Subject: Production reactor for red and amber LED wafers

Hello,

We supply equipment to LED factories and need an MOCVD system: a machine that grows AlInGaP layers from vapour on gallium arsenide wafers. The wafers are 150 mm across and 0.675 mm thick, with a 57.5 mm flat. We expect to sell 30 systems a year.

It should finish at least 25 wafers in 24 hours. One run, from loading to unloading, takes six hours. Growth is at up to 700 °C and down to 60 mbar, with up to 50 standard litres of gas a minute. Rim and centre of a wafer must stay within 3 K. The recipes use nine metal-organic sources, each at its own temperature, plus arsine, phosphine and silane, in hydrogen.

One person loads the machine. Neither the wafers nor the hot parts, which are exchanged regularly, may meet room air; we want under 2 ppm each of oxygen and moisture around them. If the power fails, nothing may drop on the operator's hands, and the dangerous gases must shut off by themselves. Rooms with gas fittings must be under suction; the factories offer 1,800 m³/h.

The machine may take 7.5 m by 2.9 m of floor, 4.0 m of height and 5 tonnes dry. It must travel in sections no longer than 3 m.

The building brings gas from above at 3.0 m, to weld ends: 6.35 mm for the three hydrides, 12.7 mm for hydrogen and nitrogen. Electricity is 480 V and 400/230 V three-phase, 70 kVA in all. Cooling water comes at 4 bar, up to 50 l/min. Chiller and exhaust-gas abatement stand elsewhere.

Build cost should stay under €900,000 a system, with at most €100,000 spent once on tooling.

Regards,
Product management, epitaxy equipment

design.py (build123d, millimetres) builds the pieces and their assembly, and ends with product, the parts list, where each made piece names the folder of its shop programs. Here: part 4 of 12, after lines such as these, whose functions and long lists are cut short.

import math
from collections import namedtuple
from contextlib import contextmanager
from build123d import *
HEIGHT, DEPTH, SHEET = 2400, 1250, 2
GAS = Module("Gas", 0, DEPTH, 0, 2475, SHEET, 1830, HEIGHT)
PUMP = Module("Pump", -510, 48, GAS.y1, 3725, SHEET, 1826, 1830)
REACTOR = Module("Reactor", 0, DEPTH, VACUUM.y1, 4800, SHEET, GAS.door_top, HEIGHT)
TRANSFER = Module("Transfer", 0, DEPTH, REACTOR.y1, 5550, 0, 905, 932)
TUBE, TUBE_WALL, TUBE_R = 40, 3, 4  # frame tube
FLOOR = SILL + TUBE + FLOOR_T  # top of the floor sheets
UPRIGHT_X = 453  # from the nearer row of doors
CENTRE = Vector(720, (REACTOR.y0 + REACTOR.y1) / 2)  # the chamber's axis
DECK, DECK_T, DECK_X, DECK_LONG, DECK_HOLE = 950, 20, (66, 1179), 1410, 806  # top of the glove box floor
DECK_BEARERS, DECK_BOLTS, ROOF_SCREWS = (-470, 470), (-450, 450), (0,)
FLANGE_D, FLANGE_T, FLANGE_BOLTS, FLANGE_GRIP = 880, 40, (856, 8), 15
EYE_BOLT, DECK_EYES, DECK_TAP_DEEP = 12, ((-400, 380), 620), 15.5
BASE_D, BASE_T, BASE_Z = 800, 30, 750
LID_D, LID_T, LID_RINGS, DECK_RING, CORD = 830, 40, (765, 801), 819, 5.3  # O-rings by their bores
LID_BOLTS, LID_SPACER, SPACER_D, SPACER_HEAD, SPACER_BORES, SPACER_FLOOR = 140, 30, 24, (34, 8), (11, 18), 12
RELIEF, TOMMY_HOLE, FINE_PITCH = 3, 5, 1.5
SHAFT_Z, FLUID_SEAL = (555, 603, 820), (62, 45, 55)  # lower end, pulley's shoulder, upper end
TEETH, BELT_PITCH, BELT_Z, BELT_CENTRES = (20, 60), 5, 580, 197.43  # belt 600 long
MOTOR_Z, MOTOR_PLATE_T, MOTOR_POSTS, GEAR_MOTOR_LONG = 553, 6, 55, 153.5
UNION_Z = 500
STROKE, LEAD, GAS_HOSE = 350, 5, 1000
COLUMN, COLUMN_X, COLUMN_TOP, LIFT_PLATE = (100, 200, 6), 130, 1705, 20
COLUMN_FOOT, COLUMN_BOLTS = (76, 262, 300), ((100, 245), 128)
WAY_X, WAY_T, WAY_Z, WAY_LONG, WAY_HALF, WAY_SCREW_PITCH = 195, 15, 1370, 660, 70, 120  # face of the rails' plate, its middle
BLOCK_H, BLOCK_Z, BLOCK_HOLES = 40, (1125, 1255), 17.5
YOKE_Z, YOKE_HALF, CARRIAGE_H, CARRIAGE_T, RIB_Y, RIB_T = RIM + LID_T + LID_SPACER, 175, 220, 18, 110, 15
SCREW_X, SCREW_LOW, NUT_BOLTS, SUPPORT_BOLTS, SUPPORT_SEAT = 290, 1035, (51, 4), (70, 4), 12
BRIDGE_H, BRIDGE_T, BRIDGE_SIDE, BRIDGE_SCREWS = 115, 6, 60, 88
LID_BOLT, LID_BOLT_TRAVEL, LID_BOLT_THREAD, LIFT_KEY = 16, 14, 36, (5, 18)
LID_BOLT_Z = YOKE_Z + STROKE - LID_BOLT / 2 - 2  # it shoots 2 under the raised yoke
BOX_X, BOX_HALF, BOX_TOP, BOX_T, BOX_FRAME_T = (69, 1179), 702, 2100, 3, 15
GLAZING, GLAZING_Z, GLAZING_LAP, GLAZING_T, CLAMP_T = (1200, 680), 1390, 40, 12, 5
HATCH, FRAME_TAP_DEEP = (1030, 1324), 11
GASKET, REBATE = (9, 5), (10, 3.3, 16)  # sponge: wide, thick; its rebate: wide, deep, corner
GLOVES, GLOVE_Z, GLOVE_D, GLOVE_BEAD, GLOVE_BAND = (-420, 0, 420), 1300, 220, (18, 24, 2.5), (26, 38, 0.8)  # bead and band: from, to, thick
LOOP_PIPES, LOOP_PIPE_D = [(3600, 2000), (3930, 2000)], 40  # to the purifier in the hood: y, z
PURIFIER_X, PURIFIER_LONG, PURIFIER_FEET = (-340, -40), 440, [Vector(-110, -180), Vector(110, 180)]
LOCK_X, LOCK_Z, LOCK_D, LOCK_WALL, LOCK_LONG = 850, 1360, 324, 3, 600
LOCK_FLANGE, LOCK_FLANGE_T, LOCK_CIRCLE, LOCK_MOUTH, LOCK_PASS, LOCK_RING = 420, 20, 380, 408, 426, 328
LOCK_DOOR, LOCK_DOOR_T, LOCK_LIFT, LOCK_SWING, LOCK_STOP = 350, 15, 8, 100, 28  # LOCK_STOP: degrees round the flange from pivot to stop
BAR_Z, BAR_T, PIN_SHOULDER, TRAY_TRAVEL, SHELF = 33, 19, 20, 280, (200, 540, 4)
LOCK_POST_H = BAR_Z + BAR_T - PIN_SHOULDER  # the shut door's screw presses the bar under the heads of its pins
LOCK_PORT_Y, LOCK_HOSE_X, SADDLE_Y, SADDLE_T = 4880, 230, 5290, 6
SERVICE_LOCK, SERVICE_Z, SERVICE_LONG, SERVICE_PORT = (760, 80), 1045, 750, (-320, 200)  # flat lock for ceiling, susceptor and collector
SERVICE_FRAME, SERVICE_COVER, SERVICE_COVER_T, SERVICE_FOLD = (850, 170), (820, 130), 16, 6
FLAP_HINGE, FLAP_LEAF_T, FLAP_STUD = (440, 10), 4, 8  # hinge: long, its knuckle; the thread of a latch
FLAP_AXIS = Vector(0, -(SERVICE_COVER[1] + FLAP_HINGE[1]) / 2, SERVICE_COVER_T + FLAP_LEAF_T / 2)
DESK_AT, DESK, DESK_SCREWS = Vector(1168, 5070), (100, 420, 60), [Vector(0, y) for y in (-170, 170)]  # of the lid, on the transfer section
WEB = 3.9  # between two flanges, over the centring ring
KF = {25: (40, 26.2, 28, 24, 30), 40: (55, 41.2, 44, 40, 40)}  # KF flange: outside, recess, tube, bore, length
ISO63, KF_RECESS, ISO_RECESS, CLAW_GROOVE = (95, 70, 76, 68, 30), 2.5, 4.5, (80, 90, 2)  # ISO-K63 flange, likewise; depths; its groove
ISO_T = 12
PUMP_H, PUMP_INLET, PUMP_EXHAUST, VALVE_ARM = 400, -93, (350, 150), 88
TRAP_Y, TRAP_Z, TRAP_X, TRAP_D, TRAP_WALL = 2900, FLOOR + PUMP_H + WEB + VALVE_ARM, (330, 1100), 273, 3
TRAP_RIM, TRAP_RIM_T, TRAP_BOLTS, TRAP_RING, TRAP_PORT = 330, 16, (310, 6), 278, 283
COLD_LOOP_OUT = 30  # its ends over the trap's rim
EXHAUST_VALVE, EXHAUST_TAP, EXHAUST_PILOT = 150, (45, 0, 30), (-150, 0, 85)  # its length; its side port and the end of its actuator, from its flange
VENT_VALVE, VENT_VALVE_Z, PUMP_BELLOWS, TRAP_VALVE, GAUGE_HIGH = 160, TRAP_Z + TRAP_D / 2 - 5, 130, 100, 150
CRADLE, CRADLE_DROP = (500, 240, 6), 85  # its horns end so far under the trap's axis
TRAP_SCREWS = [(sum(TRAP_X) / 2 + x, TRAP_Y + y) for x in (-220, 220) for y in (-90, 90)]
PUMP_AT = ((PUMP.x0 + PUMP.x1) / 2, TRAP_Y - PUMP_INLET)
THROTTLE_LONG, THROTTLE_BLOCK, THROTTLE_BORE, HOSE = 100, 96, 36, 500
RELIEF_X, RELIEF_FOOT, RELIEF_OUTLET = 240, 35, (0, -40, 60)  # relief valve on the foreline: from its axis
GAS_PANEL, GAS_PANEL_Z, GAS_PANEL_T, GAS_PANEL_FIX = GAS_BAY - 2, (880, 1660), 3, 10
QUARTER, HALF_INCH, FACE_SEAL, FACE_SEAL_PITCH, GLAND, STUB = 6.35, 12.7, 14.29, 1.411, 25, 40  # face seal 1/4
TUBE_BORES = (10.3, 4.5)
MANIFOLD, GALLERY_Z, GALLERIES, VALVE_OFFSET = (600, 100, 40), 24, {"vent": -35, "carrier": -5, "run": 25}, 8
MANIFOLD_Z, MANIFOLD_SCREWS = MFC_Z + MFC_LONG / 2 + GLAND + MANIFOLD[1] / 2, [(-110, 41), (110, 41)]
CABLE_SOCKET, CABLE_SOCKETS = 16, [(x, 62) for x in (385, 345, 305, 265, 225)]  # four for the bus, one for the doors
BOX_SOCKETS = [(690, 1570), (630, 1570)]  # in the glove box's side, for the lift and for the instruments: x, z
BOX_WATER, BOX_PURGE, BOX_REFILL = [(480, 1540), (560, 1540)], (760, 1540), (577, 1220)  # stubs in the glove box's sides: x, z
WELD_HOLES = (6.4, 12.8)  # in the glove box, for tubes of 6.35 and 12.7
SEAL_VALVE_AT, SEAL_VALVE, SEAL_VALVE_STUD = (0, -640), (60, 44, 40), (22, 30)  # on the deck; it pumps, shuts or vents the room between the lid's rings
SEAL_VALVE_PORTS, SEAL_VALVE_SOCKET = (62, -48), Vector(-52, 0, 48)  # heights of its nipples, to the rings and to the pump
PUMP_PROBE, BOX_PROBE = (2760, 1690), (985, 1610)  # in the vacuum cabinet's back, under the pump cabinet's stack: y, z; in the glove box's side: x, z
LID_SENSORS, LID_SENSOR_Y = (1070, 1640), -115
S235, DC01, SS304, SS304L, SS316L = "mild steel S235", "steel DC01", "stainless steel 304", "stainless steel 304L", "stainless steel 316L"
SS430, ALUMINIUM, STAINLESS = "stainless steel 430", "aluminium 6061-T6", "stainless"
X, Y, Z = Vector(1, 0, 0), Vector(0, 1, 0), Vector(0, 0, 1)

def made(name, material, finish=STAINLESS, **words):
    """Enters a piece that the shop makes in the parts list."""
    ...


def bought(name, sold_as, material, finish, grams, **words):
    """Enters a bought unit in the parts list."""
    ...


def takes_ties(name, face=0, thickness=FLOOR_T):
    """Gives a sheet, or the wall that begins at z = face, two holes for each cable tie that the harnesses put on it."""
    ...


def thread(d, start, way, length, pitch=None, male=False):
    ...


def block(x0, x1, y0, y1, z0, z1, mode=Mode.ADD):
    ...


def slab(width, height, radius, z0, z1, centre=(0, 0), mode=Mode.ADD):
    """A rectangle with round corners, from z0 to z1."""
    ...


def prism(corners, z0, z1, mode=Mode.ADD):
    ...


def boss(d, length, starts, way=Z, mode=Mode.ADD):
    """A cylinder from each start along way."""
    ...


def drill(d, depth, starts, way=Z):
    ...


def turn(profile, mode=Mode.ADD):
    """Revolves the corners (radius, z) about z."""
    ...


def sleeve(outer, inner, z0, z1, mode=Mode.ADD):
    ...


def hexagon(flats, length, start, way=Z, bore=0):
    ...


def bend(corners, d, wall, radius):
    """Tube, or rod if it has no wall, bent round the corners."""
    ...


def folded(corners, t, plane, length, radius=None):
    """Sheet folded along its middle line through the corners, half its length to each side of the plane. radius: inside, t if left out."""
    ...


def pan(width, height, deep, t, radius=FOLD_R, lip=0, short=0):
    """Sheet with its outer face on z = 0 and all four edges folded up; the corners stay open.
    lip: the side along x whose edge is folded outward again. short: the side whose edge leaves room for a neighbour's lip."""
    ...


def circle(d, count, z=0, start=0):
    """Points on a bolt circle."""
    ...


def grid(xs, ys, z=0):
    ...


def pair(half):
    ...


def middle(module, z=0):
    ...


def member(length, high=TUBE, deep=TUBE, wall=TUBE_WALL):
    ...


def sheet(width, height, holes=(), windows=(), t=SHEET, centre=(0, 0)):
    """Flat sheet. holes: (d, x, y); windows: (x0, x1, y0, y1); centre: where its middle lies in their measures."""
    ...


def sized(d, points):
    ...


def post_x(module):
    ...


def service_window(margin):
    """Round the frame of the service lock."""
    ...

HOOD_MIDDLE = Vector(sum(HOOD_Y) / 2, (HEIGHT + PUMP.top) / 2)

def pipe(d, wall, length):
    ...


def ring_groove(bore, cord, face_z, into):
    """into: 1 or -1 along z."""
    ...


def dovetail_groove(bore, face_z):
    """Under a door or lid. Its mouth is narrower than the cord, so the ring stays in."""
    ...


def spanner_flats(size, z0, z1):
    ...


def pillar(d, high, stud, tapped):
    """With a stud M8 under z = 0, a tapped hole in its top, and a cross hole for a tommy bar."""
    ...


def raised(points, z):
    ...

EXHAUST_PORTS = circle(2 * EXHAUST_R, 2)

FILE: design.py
@bought("Spindle nut", "locking shaft nut M40 x 1.5", "steel C45", "blackened steel", 85, threads=[thread(40, (0, 0, 0), Z, 9, 1.5)])
def make_spindle_nut():
    with BuildPart() as nut:
        sleeve(58, 40, 0, 9)
        drill(6, 9, circle(58, 4))
    return nut.part


def over_teeth(teeth):
    return teeth * BELT_PITCH / math.pi - 1.14


def pulley(teeth, bore, hub, hub_long, screw):
    """HTD 5M for a belt of 15, about the belt's middle; the hub rises along z."""
    with BuildPart() as wheel:
        with BuildSketch(Plane.XY.offset(-8.5)):
            Circle(over_teeth(teeth) / 2)
            with PolarLocations(over_teeth(teeth) / 2 - 0.6, teeth):
                Circle(1.56, mode=Mode.SUBTRACT)
        extrude(amount=17)
        boss(over_teeth(teeth) + 5.3, 1.5, [(0, 0, 8.5)])
        boss(hub, hub_long, [(0, 0, 10)])
        drill(bore, 20 + hub_long, [(0, 0, -10)])
        drill(screw, hub / 2, [(0, 0, 10 + hub_long / 2)], X)
    return wheel.part


@bought("Spindle pulley", "toothed pulley 5M, 60 teeth, one flange, bore 30", "aluminium", "aluminium", 360, threads=[thread(6, (15, 0, 16.5), X, 12)])
def make_spindle_pulley():
    return pulley(TEETH[1], 30, 54, SHAFT_Z[1] - BELT_Z - 10, 6)


@bought("Motor pulley", "toothed pulley 5M, 20 teeth, one flange, bore 12", "aluminium", "aluminium", 42, threads=[thread(6, (6, 0, 15), X, 7)])
def make_motor_pulley():
    return pulley(TEETH[0], 12, 26, 10, 6)


@bought("Belt", "toothed belt 5M, 15 wide, 600 long", "rubber CR", "black rubber", 31, flexible=True)
def make_belt():
    small, large = (over_teeth(teeth) / 2 for teeth in TEETH)
    slope = math.degrees(math.asin((large - small) / BELT_CENTRES))
    normals = [(Y * side).rotate(Axis.Z, -side * slope) for side in pair(1)]
    with BuildPart() as belt:
        for grow, mode in ((1.74, Mode.ADD), (0, Mode.SUBTRACT)):
            near, far = [n * (large + grow) for n in normals], [X * BELT_CENTRES + n * (small + grow) for n in normals]
            with BuildSketch():
                with BuildLine():
                    ThreePointArc(near[0], (-large - grow, 0), near[1])
                    ThreePointArc(far[0], (BELT_CENTRES + small + grow, 0), far[1])
                    Line(near[0], far[0])
                    Line(near[1], far[1])
                make_face()
            extrude(amount=7.5, both=True, mode=mode)
        boss(3, 15, [a + (b - a).normalized() * (BELT_PITCH * k) - n * 0.5 - Z * 7.5 for a, b, n in zip(near, far, normals) for k in range(4, 37)])  # teeth of the free runs
    return belt.part


GEAR_MOTOR = "planetary gear motor 56 with encoder, 24 V 50 W, 60 rpm, 5 N m"


@bought("Gear motor case", GEAR_MOTOR, "steel", "dark grey paint", 1700, threads=[thread(5, point, -Z, 12) for point in circle(44, 4, start=45)])
def make_gear_motor_case():
    with BuildPart() as case:
        turn([(0, -GEAR_MOTOR_LONG), (26, -GEAR_MOTOR_LONG), (26, -61.5), (28, -61.5), (28, 0), (16, 0), (16, 4), (6.05, 4), (6.05, -10), (0, -10)])
        drill(5, 12, circle(44, 4, start=45), -Z)
    return case.part


@bought("Gear motor shaft", GEAR_MOTOR, "steel", "ground steel", 35)
def make_gear_motor_shaft():
    with BuildPart() as shaft:
        boss(12, 42, [(0, 0, -10)])
        block(5, 7, -6, 6, 7, 32, Mode.SUBTRACT)
    return shaft.part


@made("Motor plate", SS304)
def make_motor_plate():
    with BuildPart() as plate:
        with BuildSketch():
            RectangleRounded(80, 2 * MOTOR_POSTS + 34, 8)
            Circle(16.2, mode=Mode.SUBTRACT)
            with PolarLocations(22, 4, 45):
                Circle(2.75, mode=Mode.SUBTRACT)
            with Locations(*grid([0], pair(MOTOR_POSTS))):
                SlotOverall(17, 8.5, mode=Mode.SUBTRACT)  # to tension the belt
        extrude(amount=MOTOR_PLATE_T)
    return plate.part


MOTOR_POST_H = BASE_Z - MOTOR_Z - MOTOR_PLATE_T


@made("Motor post", SS304, threads=[thread(8, (0, 0, -2), -Z, 10, male=True)])
def make_motor_post():
    return pillar(25, MOTOR_POST_H, 12, 24)


UNION = "rotary gas union M16 x 1.5 with bonded seal, weld end 6.35"


@bought("Union rotor", UNION, SS316L, STAINLESS, 90, threads=[thread(16, (0, 0, 0), Z, 12, 1.5, male=True)])
def make_union_rotor():  # its shoulder draws the captive bonded seal, steel with an FKM lip, against the spindle's end
    with BuildPart() as rotor:
        turn([(3, -40), (8, -40), (8, -10), (13, -10), (13, -1.5), (8, -1.5), (8, 12), (3, 12)])
        sleeve(24, 15, -1.5, 0)  # bonded seal M16
    return rotor.part


@bought("Union body", UNION, SS316L, STAINLESS, 520)
def make_union_body():
    port = UNION_Z - SHAFT_Z[0]
    with BuildPart() as body:
        turn([(0, port - 12), (22, port - 12), (22, -10.5), (8.05, -10.5), (8.05, -40), (3, -40), (3, port - 3), (0, port - 3)])
        boss(QUARTER, 20, [(0, -20, port)], -Y)
        drill(4.5, 40, [(0, 0, port)], -Y)
    return body.part


@made("Drive gas tube", SS316L)
def make_drive_gas_tube():
    return pipe(QUARTER, 0.9, CENTRE.Y - 40 - REACTOR.y0 + 30)


def make_set_screw(d, length):
    with BuildPart() as screw:
        boss(d, length, [(0, 0, 0)], -Z)
        with BuildSketch():
            RegularPolygon(d / 4, 6, major_radius=False)
        extrude(amount=-d / 2, mode=Mode.SUBTRACT)
    return screw.part


# ---------------------------------------------------------------- pieces: lid lift, all
# Flat pieces of the lift have their origin on the ball screw's axis.
CARRIAGE_X = WAY_X + BLOCK_H
WAY_SCREWS = [WAY_SCREW_PITCH * (k - 2.5) for k in range(6)]

COLUMN_SCREWS = grid([x - SCREW_X for x in COLUMN_BOLTS[0]], pair(COLUMN_BOLTS[1]))
YOKE_SCREWS = grid([CENTRE.X - SCREW_X + x for x in pair(LID_BOLTS)], pair(LID_BOLTS))
CARRIAGE_MIDDLE = YOKE_Z + LIFT_PLATE + CARRIAGE_H / 2
BLOCK_SCREWS = [block_at + hole for block_at in grid(pair(WAY_HALF), [z - CARRIAGE_MIDDLE for z in BLOCK_Z]) for hole in grid(pair(BLOCK_HOLES), pair(BLOCK_HOLES))]
HEAD_TOP = COLUMN_TOP + LIFT_PLATE
SENSOR_SEATS, LID_BOLT_SEAT = grid([LID_SENSOR_Y], [z - WAY_Z for z in LID_SENSORS]), Y * (LID_BOLT_Z - WAY_Z)


@made("Column", SS304)
@takes_ties("Column", -COLUMN[1] / 2, COLUMN[2])
def make_column():
    return member(COLUMN_TOP - DECK - LIFT_PLATE, *COLUMN)


@made("Column foot", SS304)
def make_column_foot():
    with BuildPart() as plate:
        block(COLUMN_FOOT[0] - SCREW_X, COLUMN_FOOT[1] - SCREW_X, *pair(COLUMN_FOOT[2] / 2), 0, LIFT_PLATE)
        drill(11, LIFT_PLATE, COLUMN_SCREWS)
    return plate.part


@made("Column head", SS304)
def make_column_head():
    with BuildPart() as plate:
        block(COLUMN_FOOT[0] - SCREW_X, 50, *pair(COLUMN[1] / 2 + 8), 0, LIFT_PLATE)
        drill(59, LIFT_PLATE, [(0, 0, 0)])
        drill(20, LIFT_PLATE, [(COLUMN_X - SCREW_X, 0, 0)])  # vents the column and takes a sling
        drill(6, LIFT_PLATE, circle(*SUPPORT_BOLTS, start=45))
        drill(8, LIFT_PLATE, grid([0], pair(BRIDGE_SCREWS)))
    return plate.part


@made("Way plate", SS304, threads=[thread(12, point, Z, WAY_T, 1) for point in SENSOR_SEATS] + [thread(LID_BOLT_THREAD, LID_BOLT_SEAT, Z, WAY_T, FINE_PITCH)])
def make_way_plate():
    return sheet(2 * RIB_Y + 40, WAY_LONG, sized(6, grid(pair(WAY_HALF), WAY_SCREWS)) + sized(12, SENSOR_SEATS) + sized(LID_BOLT_THREAD, [LID_BOLT_SEAT]), t=WAY_T)


SAFETY_BOLT, LID_BOLT_SOCKET = "solenoid locking bolt 16, shot by its spring, 10 kN across, stud M36 x 1.5, 24 V 18 W", Vector(0, 46, 16)


@bought("Lid bolt case", SAFETY_BOLT, SS430, STAINLESS, 950, threads=[thread(LID_BOLT_THREAD, (0, 0, 0), -Z, WAY_T - 1, FINE_PITCH, male=True)])
def make_lid_bolt_case():  # z = 0 on the way plate, between the rails
    with BuildPart() as case:
        boss(72, BLOCK_H - 3, [(0, 0, 0)])
        boss(LID_BOLT_THREAD, WAY_T - 1, [(0, 0, 0)], -Z)
        boss(12, 12, [LID_BOLT_SOCKET], -Y)
        drill(LID_BOLT + 0.1, BLOCK_H + WAY_T, [Z * (3 - LID_BOLT_TRAVEL)])
        spanner_flats(65, BLOCK_H - 13, BLOCK_H)
    return case.part


@bought("Lid bolt", SAFETY_BOLT, "stainless steel 420", "ground steel", 75)
def make_lid_bolt():  # bears the raised lid if brake or drive fail; it is drawn back only while both hands are on the desk
    with BuildPart() as bolt:
        boss(LID_BOLT, BLOCK_H + LID_BOLT_TRAVEL - 5, [Z * 3])
        chamfer(bolt.edges().sort_by(Axis.Z)[-1], 1)
    return bolt.part


@bought("Lid sensor", "inductive sensor M12 x 1 with lock nut, range 4, 24 V", "brass", "chrome", 35, threads=[thread(12, (0, 0, 0), Z, 50, 1, male=True)])
def make_lid_sensor():  # z = 0 behind the way plate; it feels the carriage
    tip = WAY_T + BLOCK_H - 2
    return turned([(0, -15), (6, -15), (6, -4), (9, -4), (9, 0), (6, 0), (6, tip), (0, tip)])


@made("Carriage plate", SS304)
def make_carriage_plate():  # its horn meets the column's head at the end of the stroke
    with BuildPart() as plate:
        slab(2 * RIB_Y + 40, CARRIAGE_H, 0, 0, CARRIAGE_T)
        block(*pair(20), 0, COLUMN_TOP - STROKE - CARRIAGE_MIDDLE, 0, CARRIAGE_T)
        drill(6.6, CARRIAGE_T, BLOCK_SCREWS)
    return plate.part


@made("Lid yoke", SS304)
def make_lid_yoke():
    back, tip = CARRIAGE_X - SCREW_X, YOKE_SCREWS[-1].X + 30
    with BuildPart() as yoke:
        slab(tip - back, 2 * YOKE_HALF, 15, 0, LIFT_PLATE, ((tip + back) / 2, 0))
        slab(2 * (tip - 110), 2 * RIB_Y - 35, 40, 0, LIFT_PLATE, (tip, 0), Mode.SUBTRACT)
        drill(42, LIFT_PLATE, [(0, 0, 0)])  # the nut lines itself up with the screw before it is drawn tight
        drill(6, LIFT_PLATE, circle(*NUT_BOLTS, start=45))
        drill(SPACER_D + 1, LIFT_PLATE, YOKE_SCREWS)
    return yoke.part


@made("Yoke rib", SS304)
@takes_ties("Yoke rib", -RIB_T / 2, RIB_T)
def make_yoke_rib():
    with BuildPart() as rib:
        prism([(0, 0), (600, 0), (600, 20), (60, CARRIAGE_H - 10), (0, CARRIAGE_H - 10)], *pair(RIB_T / 2))
        drill(60, RIB_T, [(130, 85, -RIB_T / 2)])  # for a sling
    return rib.part


@made("Lid spacer", SS304)
def make_lid_spacer():  # loose in the yoke: the lid hangs by these heads, and finds its own seat when the yoke sinks on
    (head, high), neck, (hole, well) = SPACER_HEAD, LID_SPACER + LIFT_PLATE, (d / 2 for d in SPACER_BORES)
    return turned([(hole, 0), (SPACER_D / 2, 0), (SPACER_D / 2, neck), (head / 2, neck), (head / 2, neck + high), (well, neck + high), (well, SPACER_FLOOR), (hole, SPACER_FLOOR)])


GUIDE = "stainless profile rail 25 with two carriages, 660 long"


@bought("Guide rail", GUIDE, "stainless steel 440C", "ground steel", 2120)
def make_guide_rail():
    with BuildPart() as way:
        slab(23, WAY_LONG, 0, 0, 22)
        for side in pair(1):
            block(side * 8.3, side * 12, -WAY_LONG, WAY_LONG, 9, 15, Mode.SUBTRACT)
        drill(7, 22, grid([0], WAY_SCREWS))
        drill(11, 9, grid([0], WAY_SCREWS, 13))
    return way.part


@bought("Guide block", GUIDE, "stainless steel 440C", "ground steel", 510, threads=[thread(6, point, -Z, 9) for point in grid(pair(BLOCK_HOLES), pair(BLOCK_HOLES), BLOCK_H)])
def make_guide_block():
    with BuildPart() as carriage:
        slab(48, 58, 0, 5.5, BLOCK_H)
        slab(46, 84, 0, 6, BLOCK_H - 2)
        slab(23.1, 84, 0, 0, 22.05, mode=Mode.SUBTRACT)
        for side in pair(1):
            block(side * 8.4, side * 12, -29, 29, 9.05, 14.95)
        drill(6, 9, grid(pair(BLOCK_HOLES), pair(BLOCK_HOLES), BLOCK_H), -Z)
    return carriage.part


def shaft_key(z, reach):
    """A parallel key about the level z, out to reach along x."""
    with BuildSketch(Plane.YZ) as outline:
        with Locations((0, z)):
            SlotOverall(LIFT_KEY[1], LIFT_KEY[0], rotation=90)
    extrude(outline.sketch, reach, dir=X)


BALL_SCREW, SCREW_SUPPORT = "ball screw and nut 25 x 5, thread 660 long, drive end with key 5 x 3", "flanged fixed screw bearing 20, pilot 57"
SHOULDER = -32  # of the ball screw, from the top of the column's head


@bought("Ball screw", BALL_SCREW, "bearing steel 100Cr6", "ground steel", 2560, threads=[thread(20, (0, 0, 24), Z, 11, 1, male=True)])
def make_ball_screw():
    with BuildPart() as screw:
        turn([(0, SCREW_LOW - HEAD_TOP), (12.5, SCREW_LOW - HEAD_TOP), (12.5, SHOULDER), (10, SHOULDER), (10, 35), (8.5, 35), (8.5, 62), (0, 62)])
        shaft_key(51, 9.6)
    return screw.part


@bought("Ball nut", BALL_SCREW, "bearing steel 100Cr6", "ground steel", 368)
def make_ball_nut():
    with BuildPart() as nut:
        turn([(12.55, -10), (31, -10), (31, 0), (20, 0), (20, 41), (12.55, 41)])
        for side in pair(1):
            block(side * 24, side * 32, -31, 31, -10, 0, Mode.SUBTRACT)
        drill(6.6, 10, circle(*NUT_BOLTS, start=45), -Z)
    return nut.part


@bought("Screw bearing housing", SCREW_SUPPORT, "steel C45", "blackened steel", 641)
def make_screw_bearing_housing():
    with BuildPart() as housing:
        slab(68, 68, 12, 0, 22)
        boss(57, 30, [(0, 0, 0)], -Z)
        drill(30.1, 52, [(0, 0, -30)])
        drill(6.6, 22, circle(*SUPPORT_BOLTS, start=45))
        drill(11, 22, circle(*SUPPORT_BOLTS, SUPPORT_SEAT, 45))
    return housing.part


@bought("Screw bearing inner", SCREW_SUPPORT, "bearing steel 100Cr6", "ground steel", 160, threads=[thread(20, (0, 0, 24), Z, 11, 1)])
def make_screw_bearing_inner():  # inner rings, collars and lock nut
    with BuildPart() as inner:
        turn([(10, SHOULDER), (15, SHOULDER), (15, 22.05), (18, 22.05), (18, 35), (10, 35)])
    return inner.part


@bought("Lift coupling", "fail-safe jaw coupling 40 x 66 with clamp hubs, bores 17 and 16 with keyways 5", "aluminium", "aluminium", 160)
def make_lift_coupling():
    with BuildPart() as coupling:
        turn([(8.5, 0), (20, 0), (20, 25), (18, 25), (18, 41), (20, 41), (20, 66), (8, 66), (8, 33), (8.5, 33)])
        for z, reach in ((0, 9.8), (33, 10.3)):
            block(0, reach, *pair(LIFT_KEY[0] / 2), z, z + 33, Mode.SUBTRACT)
        for z in (12.5, 53.5):
            block(-20, 0, *pair(0.75), z - 12.5, z + 12.5, Mode.SUBTRACT)
            drill(9, 15, [(-14, 5, z)], Y)
            boss(5, 10, [(-14, 5, z)], -Y)
            boss(8.5, 5, [(-14, 5, z)], Y)
    return coupling.part


SERVO = "AC servo motor 60, 0.4 kW, with brake and planetary gearbox 5:1"


@bought("Lift motor case", SERVO, "aluminium and steel", "black paint", 2650, threads=[thread(5, point, Z, 10) for point in circle(70, 4, start=45)])
def make_lift_motor_case():  # its shaft points to -z
    with BuildPart() as case:
        slab(60, 60, 4, 0, 14)
        boss(58, 64, [(0, 0, 0)])
        slab(60, 60, 6, 64, 190)
        slab(56, 56, 10, 190, 214)
        block(-12, 12, -39, -30, 150, 186)  # socket
        boss(50, 7, [(0, 0, 0)], -Z)
        drill(16.1, 22, [(0, 0, -7)])
        drill(5, 12, circle(70, 4, start=45))
    return case.part


@bought("Lift motor shaft", SERVO, "steel", "ground steel", 110)
def make_lift_motor_shaft():
    with BuildPart() as shaft:
        boss(16, 52, [(0, 0, -37)])
        shaft_key(-25, 10)
    return shaft.part


@made("Motor bridge", SS304)
def make_motor_bridge():
    low, high, tip = BRIDGE_T / 2, BRIDGE_H - BRIDGE_T / 2, BRIDGE_SCREWS + 17
    with BuildPart() as bridge:
        folded([(-tip, low), (-BRIDGE_SIDE, low), (-BRIDGE_SIDE, high), (BRIDGE_SIDE, high), (BRIDGE_SIDE, low), (tip, low)], BRIDGE_T, Plane.YZ, 90, 1.5 * BRIDGE_T)
        drill(50.2, BRIDGE_H, [(0, 0, 0)])
        drill(5.5, BRIDGE_H, circle(70, 4, start=45))
        drill(9, BRIDGE_T, grid([0], pair(BRIDGE_SCREWS)))
    return bridge.part


# ---------------------------------------------------------------- pieces: glove box, all
BOX_H, BOX_MIDDLE = BOX_TOP - DECK, Vector(sum(BOX_X) / 2, CENTRE.Y, (BOX_TOP + DECK) / 2)
SIDE_X = (BOX_X[0] + BOX_T, BOX_X[1] - BOX_FRAME_T)
PANEL_FACES = (GAS.x0 + UPRIGHT_X - TUBE / 2 - GAS_PANEL_T, GAS.x1 - UPRIGHT_X + TUBE / 2 + GAS_PANEL_T)
GALLERY_X = (PANEL_FACES[0] - GALLERY_Z, PANEL_FACES[1] + GALLERY_Z)
LOCK_POSTS = [(X * (LOCK_CIRCLE / 2)).rotate(Axis.Z, angle) for angle in (180, 0, 180 + LOCK_STOP)]  # pivot, catch, stop


def frame_screws(opening, along, up):
    """Round an opening, in the middle of its lap."""
    xs, ys = ([(size + GLAZING_LAP) * (k / (count - 1) - 0.5) for k in range(count)] for size, count in zip(opening, (along, up)))
    return grid(xs, (ys[0], ys[-1])) + grid((xs[0], xs[-1]), ys[1:-1])


GLAZING_SCREWS, HATCH_SCREWS = frame_screws(GLAZING, 5, 3), frame_screws(HATCH, 3, 4)


def lapping(opening, screws, t, hollow=True, holes=()):
    width, height = opening
    return sheet(width + 2 * GLAZING_LAP, height + 2 * GLAZING_LAP, [*screws, *holes], [(*pair(width / 2), *pair(height / 2))] * hollow, t)


@made("Deck", SS304)
def make_deck():  # about the chamber's axis
    with BuildPart() as deck:
        block(DECK_X[0] - CENTRE.X, DECK_X[1] - CENTRE.X, *pair(DECK_LONG / 2), -DECK_T, 0)
        drill(DECK_HOLE, DECK_T, [(0, 0, 0)], -Z)
        drill(SEAL_VALVE_STUD[0] + 0.5, DECK_T, [SEAL_VALVE_AT], -Z)
        drill(8, DECK_TAP_DEEP, circle(*FLANGE_BOLTS, start=22.5), -Z)
        drill(10, DECK_TAP_DEEP, [point + X * (SCREW_X - CENTRE.X) for point in COLUMN_SCREWS], -Z)
        drill(EYE_BOLT, DECK_TAP_DEEP, grid(DECK_EYES[0], pair(DECK_EYES[1])), -Z)
        drill(6, DECK_TAP_DEEP, grid([middle(REACTOR).X - CENTRE.X + x for x in DECK_BOLTS], DECK_BEARERS, -DECK_T))
    return deck.part


@made("Box back", SS304)
def make_box_back():
    return sheet(2 * BOX_HALF, BOX_H, sized(LOOP_PIPE_D - 4, LOOP_PIPES), t=BOX_T, centre=(CENTRE.Y, BOX_MIDDLE.Z))


def box_side(holes, windows=()):
    return sheet(SIDE_X[1] - SIDE_X[0], BOX_H, holes, windows, BOX_T, centre=(sum(SIDE_X) / 2, BOX_MIDDLE.Z))


@made("Box gas side", SS304)
def make_box_gas_side():
    return box_side(sized(WELD_HOLES[1], grid(GALLERY_X, [MANIFOLD_Z + GALLERIES["run"]]) + BOX_WATER) + sized(CABLE_SOCKET, [*BOX_SOCKETS, BOX_PROBE]) + [(WELD_HOLES[0], *BOX_PURGE)])


@made("Box lock side", SS304)
def make_box_lock_side():
    return box_side([(LOCK_MOUTH, LOCK_X, LOCK_Z), (WELD_HOLES[0], *BOX_REFILL)], [service_window(-6)])


def seal_frame(size, opening, screws, centre=(0, 0), d=6):
    """About its opening, with a rebate for the gasket; the tapped holes are blind."""
    wide, deep, corner = REBATE
    with BuildPart() as frame:
        slab(*size, 0, 0, BOX_FRAME_T, centre)
        slab(*opening, corner - wide, 0, BOX_FRAME_T, mode=Mode.SUBTRACT)
        slab(*[side + 2 * wide for side in opening], corner, BOX_FRAME_T - deep, BOX_FRAME_T, mode=Mode.SUBTRACT)
        drill(d, FRAME_TAP_DEEP, raised(screws, BOX_FRAME_T), -Z)
    return frame.part


def box_gasket(opening):
    """The cover comes down on the frame, and squeezes it by a third."""
    (wide, thick), corner = GASKET, REBATE[2] - REBATE[0]
    with BuildPart() as gasket:
        slab(*[side + 2 * wide for side in opening], corner + wide, 0, thick)
        slab(*opening, corner, 0, thick, mode=Mode.SUBTRACT)
    return gasket.part


@made("Box front", SS304)
def make_box_front():
    return seal_frame((2 * BOX_HALF, BOX_H), GLAZING, GLAZING_SCREWS, (0, BOX_MIDDLE.Z - GLAZING_Z))


@made("Box top frame", SS304)
def make_box_top_frame():
    return seal_frame((BOX_X[1] - BOX_X[0], 2 * BOX_HALF), HATCH, HATCH_SCREWS)


@bought("Hatch gasket", "self-adhesive closed-cell EPDM sponge 9 x 5, 4.75 m, ends bonded", "foam", "black rubber", 30)
def make_hatch_gasket():
    return box_gasket(HATCH)


@made("Hatch", SS304)
def make_hatch():
    return lapping(HATCH, sized(6.6, HATCH_SCREWS), CLAMP_T, False)


@bought("Glazing gasket", "self-adhesive closed-cell EPDM sponge 9 x 5, 3.8 m, ends bonded", "foam", "black rubber", 24)
def make_glazing_gasket():
    return box_gasket(GLAZING)


@made("Glazing", "PC", "clear")
def make_glazing():
    return lapping(GLAZING, sized(9, GLAZING_SCREWS), GLAZING_T, False, sized(GLOVE_D + 0.2, grid(GLOVES, [GLOVE_Z - GLAZING_Z])))


@made("Glazing frame", SS304)
def make_glazing_frame():
    return lapping(GLAZING, sized(6.6, GLAZING_SCREWS), CLAMP_T)


@made("Glove port", "PC", "white plastic")
def make_glove_port():  # z = 0 on the pane's outer face; the glove's bead lies in the groove
    r, (start, end, deep) = GLOVE_D / 2, GLOVE_BEAD
    with BuildPart() as port:
        turn([(r - 8, -GLAZING_T), (r, -GLAZING_T), (r, 0), (r + 12, 0), (r + 12, 8), (r, 8), (r, start), (r - deep, start), (r - deep, end), (r, end), (r, 45), (r - 8, 45)])
    return port.part


@bought("Glove", "butyl glove box glove, port 220, 800 long", "rubber", "black rubber", 380)
def make_glove():  # stands out, as the box is over the room's pressure
    r, wrist, (start, end, deep) = GLOVE_D / 2, 615, GLOVE_BEAD
    with BuildPart() as glove:
        turn([(r - deep, start), (r + 4, start), (r + 4, end), (r + 1, end), (r + 1, 50), (72, 350), (46, wrist), (30, wrist + 22), (0, wrist + 22),
              (0, wrist + 21), (29.5, wrist + 21), (45, wrist), (71, 350), (r, 50), (r, end), (r - deep, end)])
        slab(92, 34, 16, wrist + 21.5, wrist + 105)
        for x, length in ((-34.5, 60), (-11.5, 78), (11.5, 85), (34.5, 76)):
            boss(21, length, [(x, 0, wrist + 100)])
        boss(23, 75, [(30, 0, wrist + 45)], Vector(1, 0, 1).normalized())
    return glove.part


@bought("Glove clamp", "worm-drive clamp band 12 wide with rolled edges, 210 to 230", SS304, STAINLESS, 70)
def make_glove_clamp():  # squeezes the cuff 0.3 onto the port, in front of the bead, which can't pass it
    (start, end, thick), bore = GLOVE_BAND, GLOVE_D + 1.4
    top = bore / 2 + thick
    with BuildPart() as band:
        sleeve(2 * top, bore, start, end)
        block(-11, 11, top - thick / 2, top + 11, start, end)
        boss(8, 20, [(0, top + 6, (start + end) / 2)], X)  # worm screw
    return band.part


@bought("Box purifier", "glove box gas purifier with blower, cooler, flush valve and oxygen and moisture sensors, 230 V 900 W", SS304, "light grey paint", 48000,
        threads=[thread(6, point, Z, 12) for point in PURIFIER_FEET])
def make_box_purifier():  # z = 0 on the hood's floor
    with BuildPart() as case:
        slab(PURIFIER_X[1] - PURIFIER_X[0], PURIFIER_LONG, 8, 0, 330)
        drill(6, 12, PURIFIER_FEET)
        drill(LOOP_PIPE_D, 20, [((PURIFIER_X[1] - PURIFIER_X[0]) / 2, y - HOOD_MIDDLE.X, z - PUMP.top - SHEET) for y, z in LOOP_PIPES], -X)
    return case.part


@bought("Seal valve", "vacuum valve block with a shut-off and a vent solenoid valve, both normally closed, and pressure sensor, IO-Link, 24 V 5 W, bulkhead stud M22 with FKM ring", SS316L, STAINLESS, 1100,
        threads=[thread(SEAL_VALVE_STUD[0], -Z * SEAL_VALVE_STUD[1], Z, 16, 1.5, male=True)])
def make_seal_valve():  # z = 0 on the deck; the upper nipple opens to the pump through the stud, or to the glove box through the filter, or is shut
    (wide, deep, high), (upper, lower) = SEAL_VALVE, SEAL_VALVE_PORTS
    with BuildPart() as valve:
        slab(wide, deep, 3, 0, high)
        block(*pair(wide / 2 + 36), *pair(16), 4, high - 2)  # coils
        boss(*SEAL_VALVE_STUD, [(0, 0, 0)], -Z)
        boss(12, upper - lower, [Z * lower])
        boss(12, 10, [SEAL_VALVE_SOCKET], -Z)
        boss(14, 22, [(0, deep / 2, high / 2)], Y)  # sintered filter
        drill(TUBE_BORES[1], upper - lower, [Z * lower])
    return valve.part


@made("Loop pipe", SS304)
def make_loop_pipe():
    return pipe(LOOP_PIPE_D, 2, BOX_X[0] - PURIFIER_X[1] + 20)


# ---------------------------------------------------------------- pieces: antechamber, all
# A door and its fittings are drawn over the flange's face, z = 0; y is up.
@made("Lock tube", SS304)
def make_lock_tube():  # from the inner flange
    with BuildPart() as tube:
        sleeve(LOCK_D, LOCK_D - 2 * LOCK_WALL, 0, LOCK_LONG - 2 * LOCK_FLANGE_T)
        drill(KF[25][2], 20, [(-LOCK_D / 2, 0, LOCK_PORT_Y - CENTRE.Y - BOX_HALF - LOCK_FLANGE_T)], X)
    return tube.part


@made("Lock flange", SS304, threads=[thread(8, point, -Z, 15) for point in LOCK_POSTS])
def make_lock_flange():
    with BuildPart() as flange:
        sleeve(LOCK_FLANGE, LOCK_D - 2 * LOCK_WALL, -LOCK_FLANGE_T, 0)
        dovetail_groove(LOCK_RING, 0)
        drill(8, 15, LOCK_POSTS, -Z)
    return flange.part


@made("Lock door", ALUMINIUM, "aluminium")
def make_lock_door():
    with BuildPart() as door:
        turn([(0, 0), (LOCK_DOOR / 2, 0), (LOCK_DOOR / 2, LOCK_DOOR_T - 3), (LOCK_DOOR / 2 - 3, LOCK_DOOR_T), (10, LOCK_DOOR_T), (10, 5), (0, 5)])
    return door.part


@made("Lock post", SS304, threads=[thread(8, (0, 0, -2), -Z, 9, male=True)])
def make_lock_post():
    return pillar(16, LOCK_POST_H, 11, 18)


@bought("Lock pin", "socket shoulder screw M8, shoulder 10 x 20", SS304, STAINLESS, 28, threads=[thread(8, (0, 0, 0), -Z, 13, male=True)])
def make_lock_pin():
    with BuildPart() as screw:
        turn([(0, -13), (4, -13), (4, 0), (4.98, 0), (4.98, PIN_SHOULDER), (8, PIN_SHOULDER), (8, PIN_SHOULDER + 7), (0, PIN_SHOULDER + 7)])
        with BuildSketch(Plane.XY.offset(PIN_SHOULDER + 7)):
            RegularPolygon(2.5, 6, major_radius=False)
        extrude(amount=-4, mode=Mode.SUBTRACT)
    return screw.part


@made("Lock bar", SS304)
def make_lock_bar():  # its tail meets the stop when the door stands past upright
    pivot, catch, stop = LOCK_POSTS
    to_stop = stop - pivot
    tail = math.degrees(math.atan2(to_stop.Y, to_stop.X) - math.asin((8 + 5) / to_stop.length)) - LOCK_SWING
    with BuildPart() as bar:
        with BuildSketch():
            SlotCenterToCenter(LOCK_CIRCLE, 36)
            Circle(28)
            with Locations(Location(pivot, tail) * Pos(50, 0)):
                SlotCenterToCenter(100, 16)
            with Locations(pivot):
                Circle(5, mode=Mode.SUBTRACT)
            with Locations(catch - Y * 15):
                SlotOverall(40, 12, rotation=90, mode=Mode.SUBTRACT)
            Circle(8, mode=Mode.SUBTRACT)
        extrude(amount=BAR_T)
    return bar.part


CLAMP_SCREW = "star knob clamping screw M16 with swivel pad"


@bought("Lock screw", CLAMP_SCREW, "steel C45, nickel plated", "black plastic", 260, threads=[thread(16, (0, 0, 27), Z, 45, male=True)])
def make_lock_screw():
    with BuildPart() as screw:
        turn([(0, LOCK_DOOR_T + 3), (6, LOCK_DOOR_T + 3), (6, 27), (8, 27), (8, 72), (14, 72), (14, 85), (40, 88), (40, 102), (0, 105)])
        drill(22, 25, circle(88, 7, 82))
    return screw.part


@bought("Lock pad", CLAMP_SCREW, SS304, STAINLESS, 70, threads=[thread(20, (0, 0, LOCK_DOOR_T), -Z, 8, 1.5, male=True)])
def make_lock_pad():
    low = LOCK_DOOR_T
    with BuildPart() as pad:
        turn([(0, low - 8), (10, low - 8), (10, low), (18, low), (18, low + 10), (6.05, low + 10), (6.05, low + 3), (0, low + 3)])
    return pad.part


LOCK_PORT, LOCK_VALVE = Vector(LOCK_X - LOCK_D / 2 + LOCK_WALL, LOCK_PORT_Y, LOCK_Z), (170, 114)  # the valve's length, and how far along its stem lies


@bought("Lock valve", "three-way vacuum ball valve (pump, shut, refill) with hand lever and bolted body, weld end 28 to hose ends", SS304, STAINLESS, 650)
def make_lock_valve():
    length, side = LOCK_VALVE
    with BuildPart() as valve:
        slab(48, 48, 6, side - 22, side + 22)
        sleeve(*KF[25][2:4], 0, side - 22)
        boss(25, length - side - 22, [(0, 0, side + 22)])
        boss(QUARTER, 44, [(0, 0, side)], -X)
        boss(14, 36, [(0, 0, side)], X)
        block(32, 38, -70, 8, side - 8, side + 8)
    return valve.part


DESK_STOP = Vector(0, -70, DESK[2])


@bought("Lid desk", "two-hand control desk with up and down switch, hold to run, contacts for a stop button, safety field bus, 24 V", "aluminium", "yellow paint", 1900,
        threads=[thread(22, DESK_STOP, -Z, 16, 1.5), *[thread(5, point, Z, 10) for point in DESK_SCREWS]])
def make_lid_desk():  # the lid moves only while both hands are out of the gloves
    wide, length, high = DESK
    with BuildPart() as desk:
        slab(wide, length, 10, 0, high)
        boss(30, 15, raised(DESK_SCREWS, high))
        boss(60, 12, raised(DESK_SCREWS, high + 15))
        boss(28, 20, [(0, 0, high)])
        drill(22, 16, [DESK_STOP], -Z)
        boss(12, 10, [(0, 0, 0)], -Z)  # socket
        drill(5, 10, DESK_SCREWS)
    return desk.part


SHELF_Z = LOCK_Z - math.sqrt((LOCK_D / 2 - LOCK_WALL) ** 2 - (SHELF[0] / 2) ** 2)
SLIDE, SLIDE_SCREWS = "stainless ball slide 45 x 500, travel 280, with end detents", grid([0], pair(200))


@made("Lock shelf", SS304)
def make_lock_shelf():
    return sheet(*SHELF[:2], sized(5.5, SLIDE_SCREWS), t=SHELF[2])


@bought("Slide base", SLIDE, SS304, STAINLESS, 600, threads=[thread(5, point, Z, 6.5) for point in SLIDE_SCREWS])
def make_slide_base():
    with BuildPart() as base:
        slab(45, 500, 0, 0, 14)
        slab(30.1, 500, 0, 7, 14, mode=Mode.SUBTRACT)
        drill(5, 7, SLIDE_SCREWS)
    return base.part


@bought("Slide runner", SLIDE, SS304, STAINLESS, 350, threads=[thread(5, point + Z * 16, -Z, 8) for point in SLIDE_SCREWS])
def make_slide_runner():
    with BuildPart() as runner:
        slab(30, 500, 0, 7, 16)
        drill(5, 16, SLIDE_SCREWS)
    return runner.part


@made("Tray", SS304)
def make_tray():
    with BuildPart() as tray:
        pan(200, 520, 18, SHEET)
        drill(5.5, SHEET, SLIDE_SCREWS)
    return tray.part


FLAP_SCREWS, FLAP_LATCH_AT = grid(pair(200), [7 - SERVICE_COVER[1] / 2]), Y * (SERVICE_COVER[1] / 2 + 7)


@made("Service lock shell", SS304)
def make_service_lock_shell():  # two make the duct; it is flushed with nitrogen, in at the top and out underneath, not pumped
    half, high = (SERVICE_LOCK[0] + BOX_T) / 2, SERVICE_LOCK[1] / 2 + BOX_T
    with BuildPart() as shell:
        folded([(-half, high), (-half, BOX_T / 2), (half, BOX_T / 2), (half, high)], BOX_T, Plane.XZ, SERVICE_LONG, SERVICE_FOLD)
        drill(TUBE_BORES[1], BOX_T, [SERVICE_PORT])
    return shell.part


@made("Service lock frame", SS304, threads=[thread(FLAP_STUD, FLAP_LATCH_AT + Z * BOX_FRAME_T, -Z, FRAME_TAP_DEEP)])
def make_service_lock_frame():
    return seal_frame(SERVICE_FRAME, SERVICE_LOCK, [FLAP_LATCH_AT], d=FLAP_STUD)


@bought("Service lock gasket", "self-adhesive closed-cell EPDM sponge 9 x 5, 1.7 m, ends bonded", "foam", "black rubber", 11)
def make_service_lock_gasket():
    return box_gasket(SERVICE_LOCK)


@made("Service lock cover", ALUMINIUM, "aluminium")
def make_service_lock_cover():  # a flap at each end of the lock, which one hand unlatches and folds down
    with BuildPart() as cover:
        slab(*SERVICE_COVER, 10, 0, SERVICE_COVER_T)
        drill(6, FRAME_TAP_DEEP, raised(FLAP_SCREWS, SERVICE_COVER_T), -Z)
    return cover.part


@bought("Flap latch", "stainless wedge turn latch for a cover of 16, lever 70, stud M8 with locking patch", SS304, STAINLESS, 70, threads=[thread(FLAP_STUD, (0, 0, 0), -Z, 8, male=True)])
def make_flap_latch():  # z = 0 on the frame; drawn shut; its ramp draws the cover the last 2 onto the gasket
    face = SERVICE_COVER_T
    with BuildPart() as latch:
        boss(FLAP_STUD, 8, [(0, 0, 0)], -Z)
        boss(10, face + 6, [(0, 0, 0)])
        slab(10, 75, 4, face + 6, face + 16, (0, -32.5))
        with BuildSketch(Plane.XZ.offset(9)):
            Polygon((-5, face + 6), (-5, face + 2.2), (1, face), (5, face), (5, face + 6), align=None)
        extrude(amount=10)
    return latch.part


FRICTION_HINGE = "stainless friction torque hinge 440 long, 4 N m, one leaf to weld on"


@bought("Flap hinge base", FRICTION_HINGE, SS304, STAINLESS, 300)
def make_flap_hinge_base():
    (length, knuckle), start = FLAP_HINGE, FLAP_AXIS - X * (FLAP_HINGE[0] / 2)
    with BuildPart() as base:
        slab(length, FLAP_LEAF_T, 0, 0, FLAP_AXIS.Z, (0, FLAP_AXIS.Y))
        boss(knuckle, length, [start], X)
        drill(knuckle + 1, length / 2 + 0.2, [start + X * (length / 4 - 0.1)], X)
        boss(knuckle / 2 - 0.06, length, [start], X)  # pin
    return base.part


@bought("Flap hinge leaf", FRICTION_HINGE, SS304, STAINLESS, 300)
def make_flap_hinge_leaf():
    (length, knuckle), start = FLAP_HINGE, FLAP_AXIS - X * (FLAP_HINGE[0] / 2)
    with BuildPart() as leaf:
        block(*pair(length / 2), FLAP_AXIS.Y, FLAP_SCREWS[0].Y + 10, SERVICE_COVER_T, SERVICE_COVER_T + FLAP_LEAF_T)
        boss(knuckle, length, [start], X)
        drill(knuckle + 1, length / 4, [start, start + X * (0.75 * length)], X)
        drill(knuckle / 2, length, [start], X)
        drill(6.6, FLAP_LEAF_T, raised(FLAP_SCREWS, SERVICE_COVER_T))
    return leaf.part


@made("Lock saddle", SS304)
def make_lock_saddle():  # stands over both head rails of the transfer section, y = 0, and carries the outer ends of both locks
    (left, right), flat, axis = post_x(TRANSFER), SERVICE_Z - TRANSFER.top, LOCK_Z - TRANSFER.top
    near, far = service_window(0)[:2]
    with BuildPart() as saddle:
        prism([(left, 0), (right, 0), (right, 40), (far, flat + 85), (LOCK_X + 150, axis - 90), (LOCK_X - 150, axis - 90), (near, flat + 85), (left, 40)], 0, SADDLE_T)
        drill(LOCK_D, SADDLE_T, [(LOCK_X, axis)])
        slab(*[side + 2 * BOX_T + 0.1 for side in SERVICE_LOCK], SERVICE_FOLD + BOX_T, 0, SADDLE_T, (CENTRE.X, flat), Mode.SUBTRACT)
    return saddle.part


# ---------------------------------------------------------------- pieces: vacuum line, all
def kf_profile(size, length=None):
    """KF flange with its tube: the face on z = 0, looking to -z."""
    outside, recess, tube, bore, usual = KF[size]
    back = 3 + (outside - tube) / 2 * math.tan(math.radians(15))
    return [(recess / 2, 0), (outside / 2, 0), (outside / 2, 3), (tube / 2, back), (tube / 2, length or usual), (bore / 2, length or usual), (bore / 2, KF_RECESS), (recess / 2, KF_RECESS)]


def iso_profile(length):
    """ISO-K63 flange with its tube: the face on z = 0, looking to -z."""
    outside, recess, tube, bore, inner, outer = (d / 2 for d in (*ISO63[:4], *CLAW_GROOVE[:2]))
    floor_z = ISO_T - CLAW_GROOVE[2]
    return [(recess, 0), (outside, 0), (outside, ISO_T), (outer, ISO_T), (outer, floor_z), (inner, floor_z), (inner, ISO_T), (tube, ISO_T),
            (tube, length), (bore, length), (bore, ISO_RECESS), (recess, ISO_RECESS)]


def turned(profile):
    with BuildPart() as piece:
        turn(profile)
    return piece.part


def port(profile, face, inward):
    """A flange on a bought unit."""
    with Locations(Plane(Vector(face), z_dir=inward)):
        add(profile)


@made("KF40 flange", SS304L)
def make_kf40_flange():
    return turned(kf_profile(40))


@made("ISO63 flange", SS304L)
def make_iso63_flange():
    return turned(iso_profile(ISO63[4]))


def centring_ring(lip, outside):
    r = lip / 2
    return turned([(r - 1, -4), (r, -4), (r, -WEB / 2), (outside / 2, -WEB / 2), (outside / 2, WEB / 2), (r, WEB / 2), (r, 4), (r - 1, 4)])


def kf_clamp(size):
    """One of its two like jaws, about the plane between the flanges."""
    outside, tube = KF[size][0] / 2, KF[size][2] / 2 + 1.25
    root, mouth = (WEB / 2 + 3 + (outside - r) * math.tan(math.radians(15)) for r in (outside + 2, tube))
    with BuildPart() as jaw:
        for side in pair(1):
            block(side * (outside + 3), side * (outside + 19), 0, 9, -8, 8)
        turn([(tube, -8), (outside + 7.5, -8), (outside + 7.5, 8), (tube, 8), (tube, mouth), (outside + 2, root), (outside + 2, -root), (tube, -mouth)])
        split(bisect_by=Plane.ZX)
        boss(8.5, 5, [(outside + 13.5, 9, 0)], Y)  # head of its screw
    return jaw.part


@bought("KF40 ring", "centring ring KF40 with FKM O-ring", SS304, "black rubber", 13)
def make_kf40_ring():
    return centring_ring(KF[40][1] - 0.2, KF[40][0] - 2)


@bought("KF40 clamp", "two-screw clamp for KF40", "aluminium", "aluminium", 40)
def make_kf40_clamp():
    return kf_clamp(40)


@bought("ISO63 ring", "centring ring ISO63 with FKM O-ring", SS304, "black rubber", 45)
def make_iso63_ring():
    return centring_ring(69.7, 88)


CLAWS, CLAW_BOLT, CLAW_GRIP = "double claw clamp for ISO-K63, stud M8 with two nuts", 56, WEB / 2 + 12


@bought("Claw clamp", CLAWS, "zinc steel", "zinc steel", 45)
def make_claw_clamp():
    """One of two like jaws, about the plane between the flanges; its nose lies in the flange's groove."""
    with BuildPart() as jaw:
        with BuildSketch(Plane.XZ):
            Polygon((41, CLAW_GRIP - 1.5), (44, CLAW_GRIP - 1.5), (44, CLAW_GRIP), (48, CLAW_GRIP), (48, 3), (64, 3), (64, CLAW_GRIP + 8), (41, CLAW_GRIP + 8), align=None)
        extrude(amount=8, both=True)
        boss(8, CLAW_GRIP + 15, [(CLAW_BOLT, 0, 0)])
        hexagon(13, 5, Vector(CLAW_BOLT, 0, CLAW_GRIP + 8))
    return jaw.part


LEG_TOP = BASE_Z - 2 * KF[40][4] - WEB  # where the exhaust legs begin, and where they end
LEG_END = TRAP_Y + TRAP_PORT + WEB + HOSE
TRAP_LONG, TRAP_MIDDLE = TRAP_X[1] - TRAP_X[0], sum(TRAP_X) / 2
THROTTLE_X = PUMP_AT[0] + VALVE_ARM + WEB + THROTTLE_LONG / 2
FORELINE_X = THROTTLE_X + THROTTLE_LONG / 2 + WEB
FORELINE_START = FORELINE_X + PUMP_BELLOWS + TRAP_VALVE

def bent(corners, d, wall, radius):
    """A bent tube, drawn from its first corner."""
    with BuildPart() as tube:
        bend([Vector(corner) - Vector(corners[0]) for corner in corners], d, wall, radius)
    return tube.part


@made("Exhaust leg", SS304L)
def make_exhaust_leg():
    return bent([(0, CENTRE.Y, LEG_TOP), (0, CENTRE.Y, TRAP_Z), (0, LEG_END, TRAP_Z)], KF[40][2], 2, 90)


@bought("Exhaust hose", "corrugated stainless hose, KF40 to weld end 44, 500 long", SS304, STAINLESS, 520)
def make_exhaust_hose():
    end = kf_profile(40, 25)
    folds = [(26 if k % 2 else KF[40][2] / 2, 25 + (HOSE - 50) * k / 60) for k in range(1, 60)]
    return turned(end[:5] + folds + [(KF[40][2] / 2, HOSE - 25), (KF[40][2] / 2, HOSE), (KF[40][3] / 2, HOSE)] + end[6:])


@made("Trap shell", SS304L)
def make_trap_shell():  # along z from its closed end; x looks to the reactor, y up
    with BuildPart() as shell:
        sleeve(TRAP_D, TRAP_D - 2 * TRAP_WALL, 0, TRAP_LONG)
        drill(KF[40][2], 20, [(TRAP_D / 2, 0, CENTRE.X + point.X - TRAP_X[0]) for point in EXHAUST_PORTS], -X)
        drill(HALF_INCH, 20, [(0, TRAP_D / 2, x - TRAP_X[0]) for x in GALLERY_X], -Y)
    return shell.part


@made("Trap end", SS304L)
def make_trap_end():
    return pipe(TRAP_D, (TRAP_D - 76) / 2, 8)


@made("Trap rim", SS304L)
def make_trap_rim():
    with BuildPart() as rim:
        sleeve(TRAP_RIM, TRAP_D - 2 * TRAP_WALL, 0, TRAP_RIM_T)
        ring_groove(TRAP_RING, CORD, TRAP_RIM_T, -1)
        drill(8, TRAP_RIM_T, circle(*TRAP_BOLTS))
    return rim.part


COLD_LOOP = 105  # from the trap's axis to the water-cooled hairpin beside the cartridge


@made("Trap lid", SS304L)
def make_trap_lid():
    with BuildPart() as lid:
        boss(TRAP_RIM, 12, [(0, 0, 0)])
        drill(9, 12, circle(*TRAP_BOLTS))
        drill(HALF_INCH, 12, grid([COLD_LOOP], pair(40)))
    return lid.part


@made("Cold loop", SS316L)
def make_cold_loop():  # stands in the way of the incoming gas, so that phosphorus settles on it
    return bent([(0, -40, COLD_LOOP_OUT), (0, -40, 25 - TRAP_LONG), (0, 40, 25 - TRAP_LONG), (0, 40, COLD_LOOP_OUT)], HALF_INCH, 1.2, 28)


@bought("Filter cartridge", "pleated glass fibre filter cartridge 170 x 786, bore 76", SS304, "white plastic", 2400)
def make_filter_cartridge():
    length = TRAP_LONG + TRAP_RIM_T
    return turned([(38.1, 0), (85, 0), (85, 15), (82, 15), (82, length - 15), (85, length - 15), (85, length), (0, length), (0, length - 15), (38.1, length - 15)])


@made("Trap cradle", SS304)
def make_trap_cradle():
    (length, width, t), axis = CRADLE, TRAP_Z - FLOOR
    with BuildPart() as cradle:
        folded([(-length / 2, axis - CRADLE_DROP), (-length / 2, t / 2), (length / 2, t / 2), (length / 2, axis - CRADLE_DROP)], t, Plane.XZ, width, 1.5 * t)
        drill(TRAP_D, 2 * length, [(-length, 0, axis)], X)
        drill(6.6, t, [Vector(point) - Vector(TRAP_MIDDLE, TRAP_Y) for point in TRAP_SCREWS])
    return cradle.part


@made("Foreline", SS304L)
def make_foreline():  # its end carries the cartridge
    with BuildPart() as line:
        sleeve(ISO63[2], ISO63[2] - 6, 0, TRAP_X[0] + 30 - FORELINE_START)
        drill(HALF_INCH, 10, [(ISO63[2] / 2, 0, RELIEF_X - FORELINE_START)], -X)
    return line.part


@bought("Exhaust valve", "bellows-sealed in-line valve, KF40 with side port to weld end 44, air opens, spring shuts", SS304L, STAINLESS, 1900)
def make_exhaust_valve():  # shuts the reactor off from trap and vent lines; the side port lies on the reactor's side of the seat
    neck = turned(kf_profile(40, EXHAUST_VALVE))
    with BuildPart() as valve:
        add(neck)
        sleeve(70, KF[40][3], 55, 115)
        boss(40, 125, [EXHAUST_PILOT], X)
        boss(64, 90, [EXHAUST_PILOT], X)
        boss(20, 26, [EXHAUST_TAP], -X)
        drill(TUBE_BORES[0], 30, [EXHAUST_TAP], -X)
    return valve.part


@bought("Vent valve", "bellows hand valve with check valve and face seal 1/2 union, weld ends 12.7", SS316L, STAINLESS, 620)
def make_vent_valve():  # open; it stays on the trap when that is taken out; its knob is one piece with it
    with BuildPart() as valve:
        boss(HALF_INCH, VENT_VALVE, [(0, 0, 0)])
        slab(34, 34, 3, 30, 80)
        boss(20, 45, [(0, 0, 55)], -Y)
        boss(44, 18, [(0, -45, 55)], -Y)
        half_inch_union(100)
        drill(TUBE_BORES[0], VENT_VALVE, [(0, 0, 0)])
    return valve.part


@bought("Trap valve", "vacuum butterfly valve 63 with latching hand knob, weld ends 76", SS304L, STAINLESS, 1700)
def make_trap_valve():  # open; shut, the trap comes out sealed and is cleaned under a hood; its knob is one piece with it
    with BuildPart() as valve:
        boss(ISO63[2], TRAP_VALVE, [(0, 0, 0)])
        boss(105, 40, [(0, 0, TRAP_VALVE / 2 - 20)])
        boss(24, 75, [(0, 0, TRAP_VALVE / 2)], -X)
        boss(50, 20, [(-75, 0, TRAP_VALVE / 2)], -X)
        drill(ISO63[1], TRAP_VALVE, [(0, 0, 0)])
    return valve.part
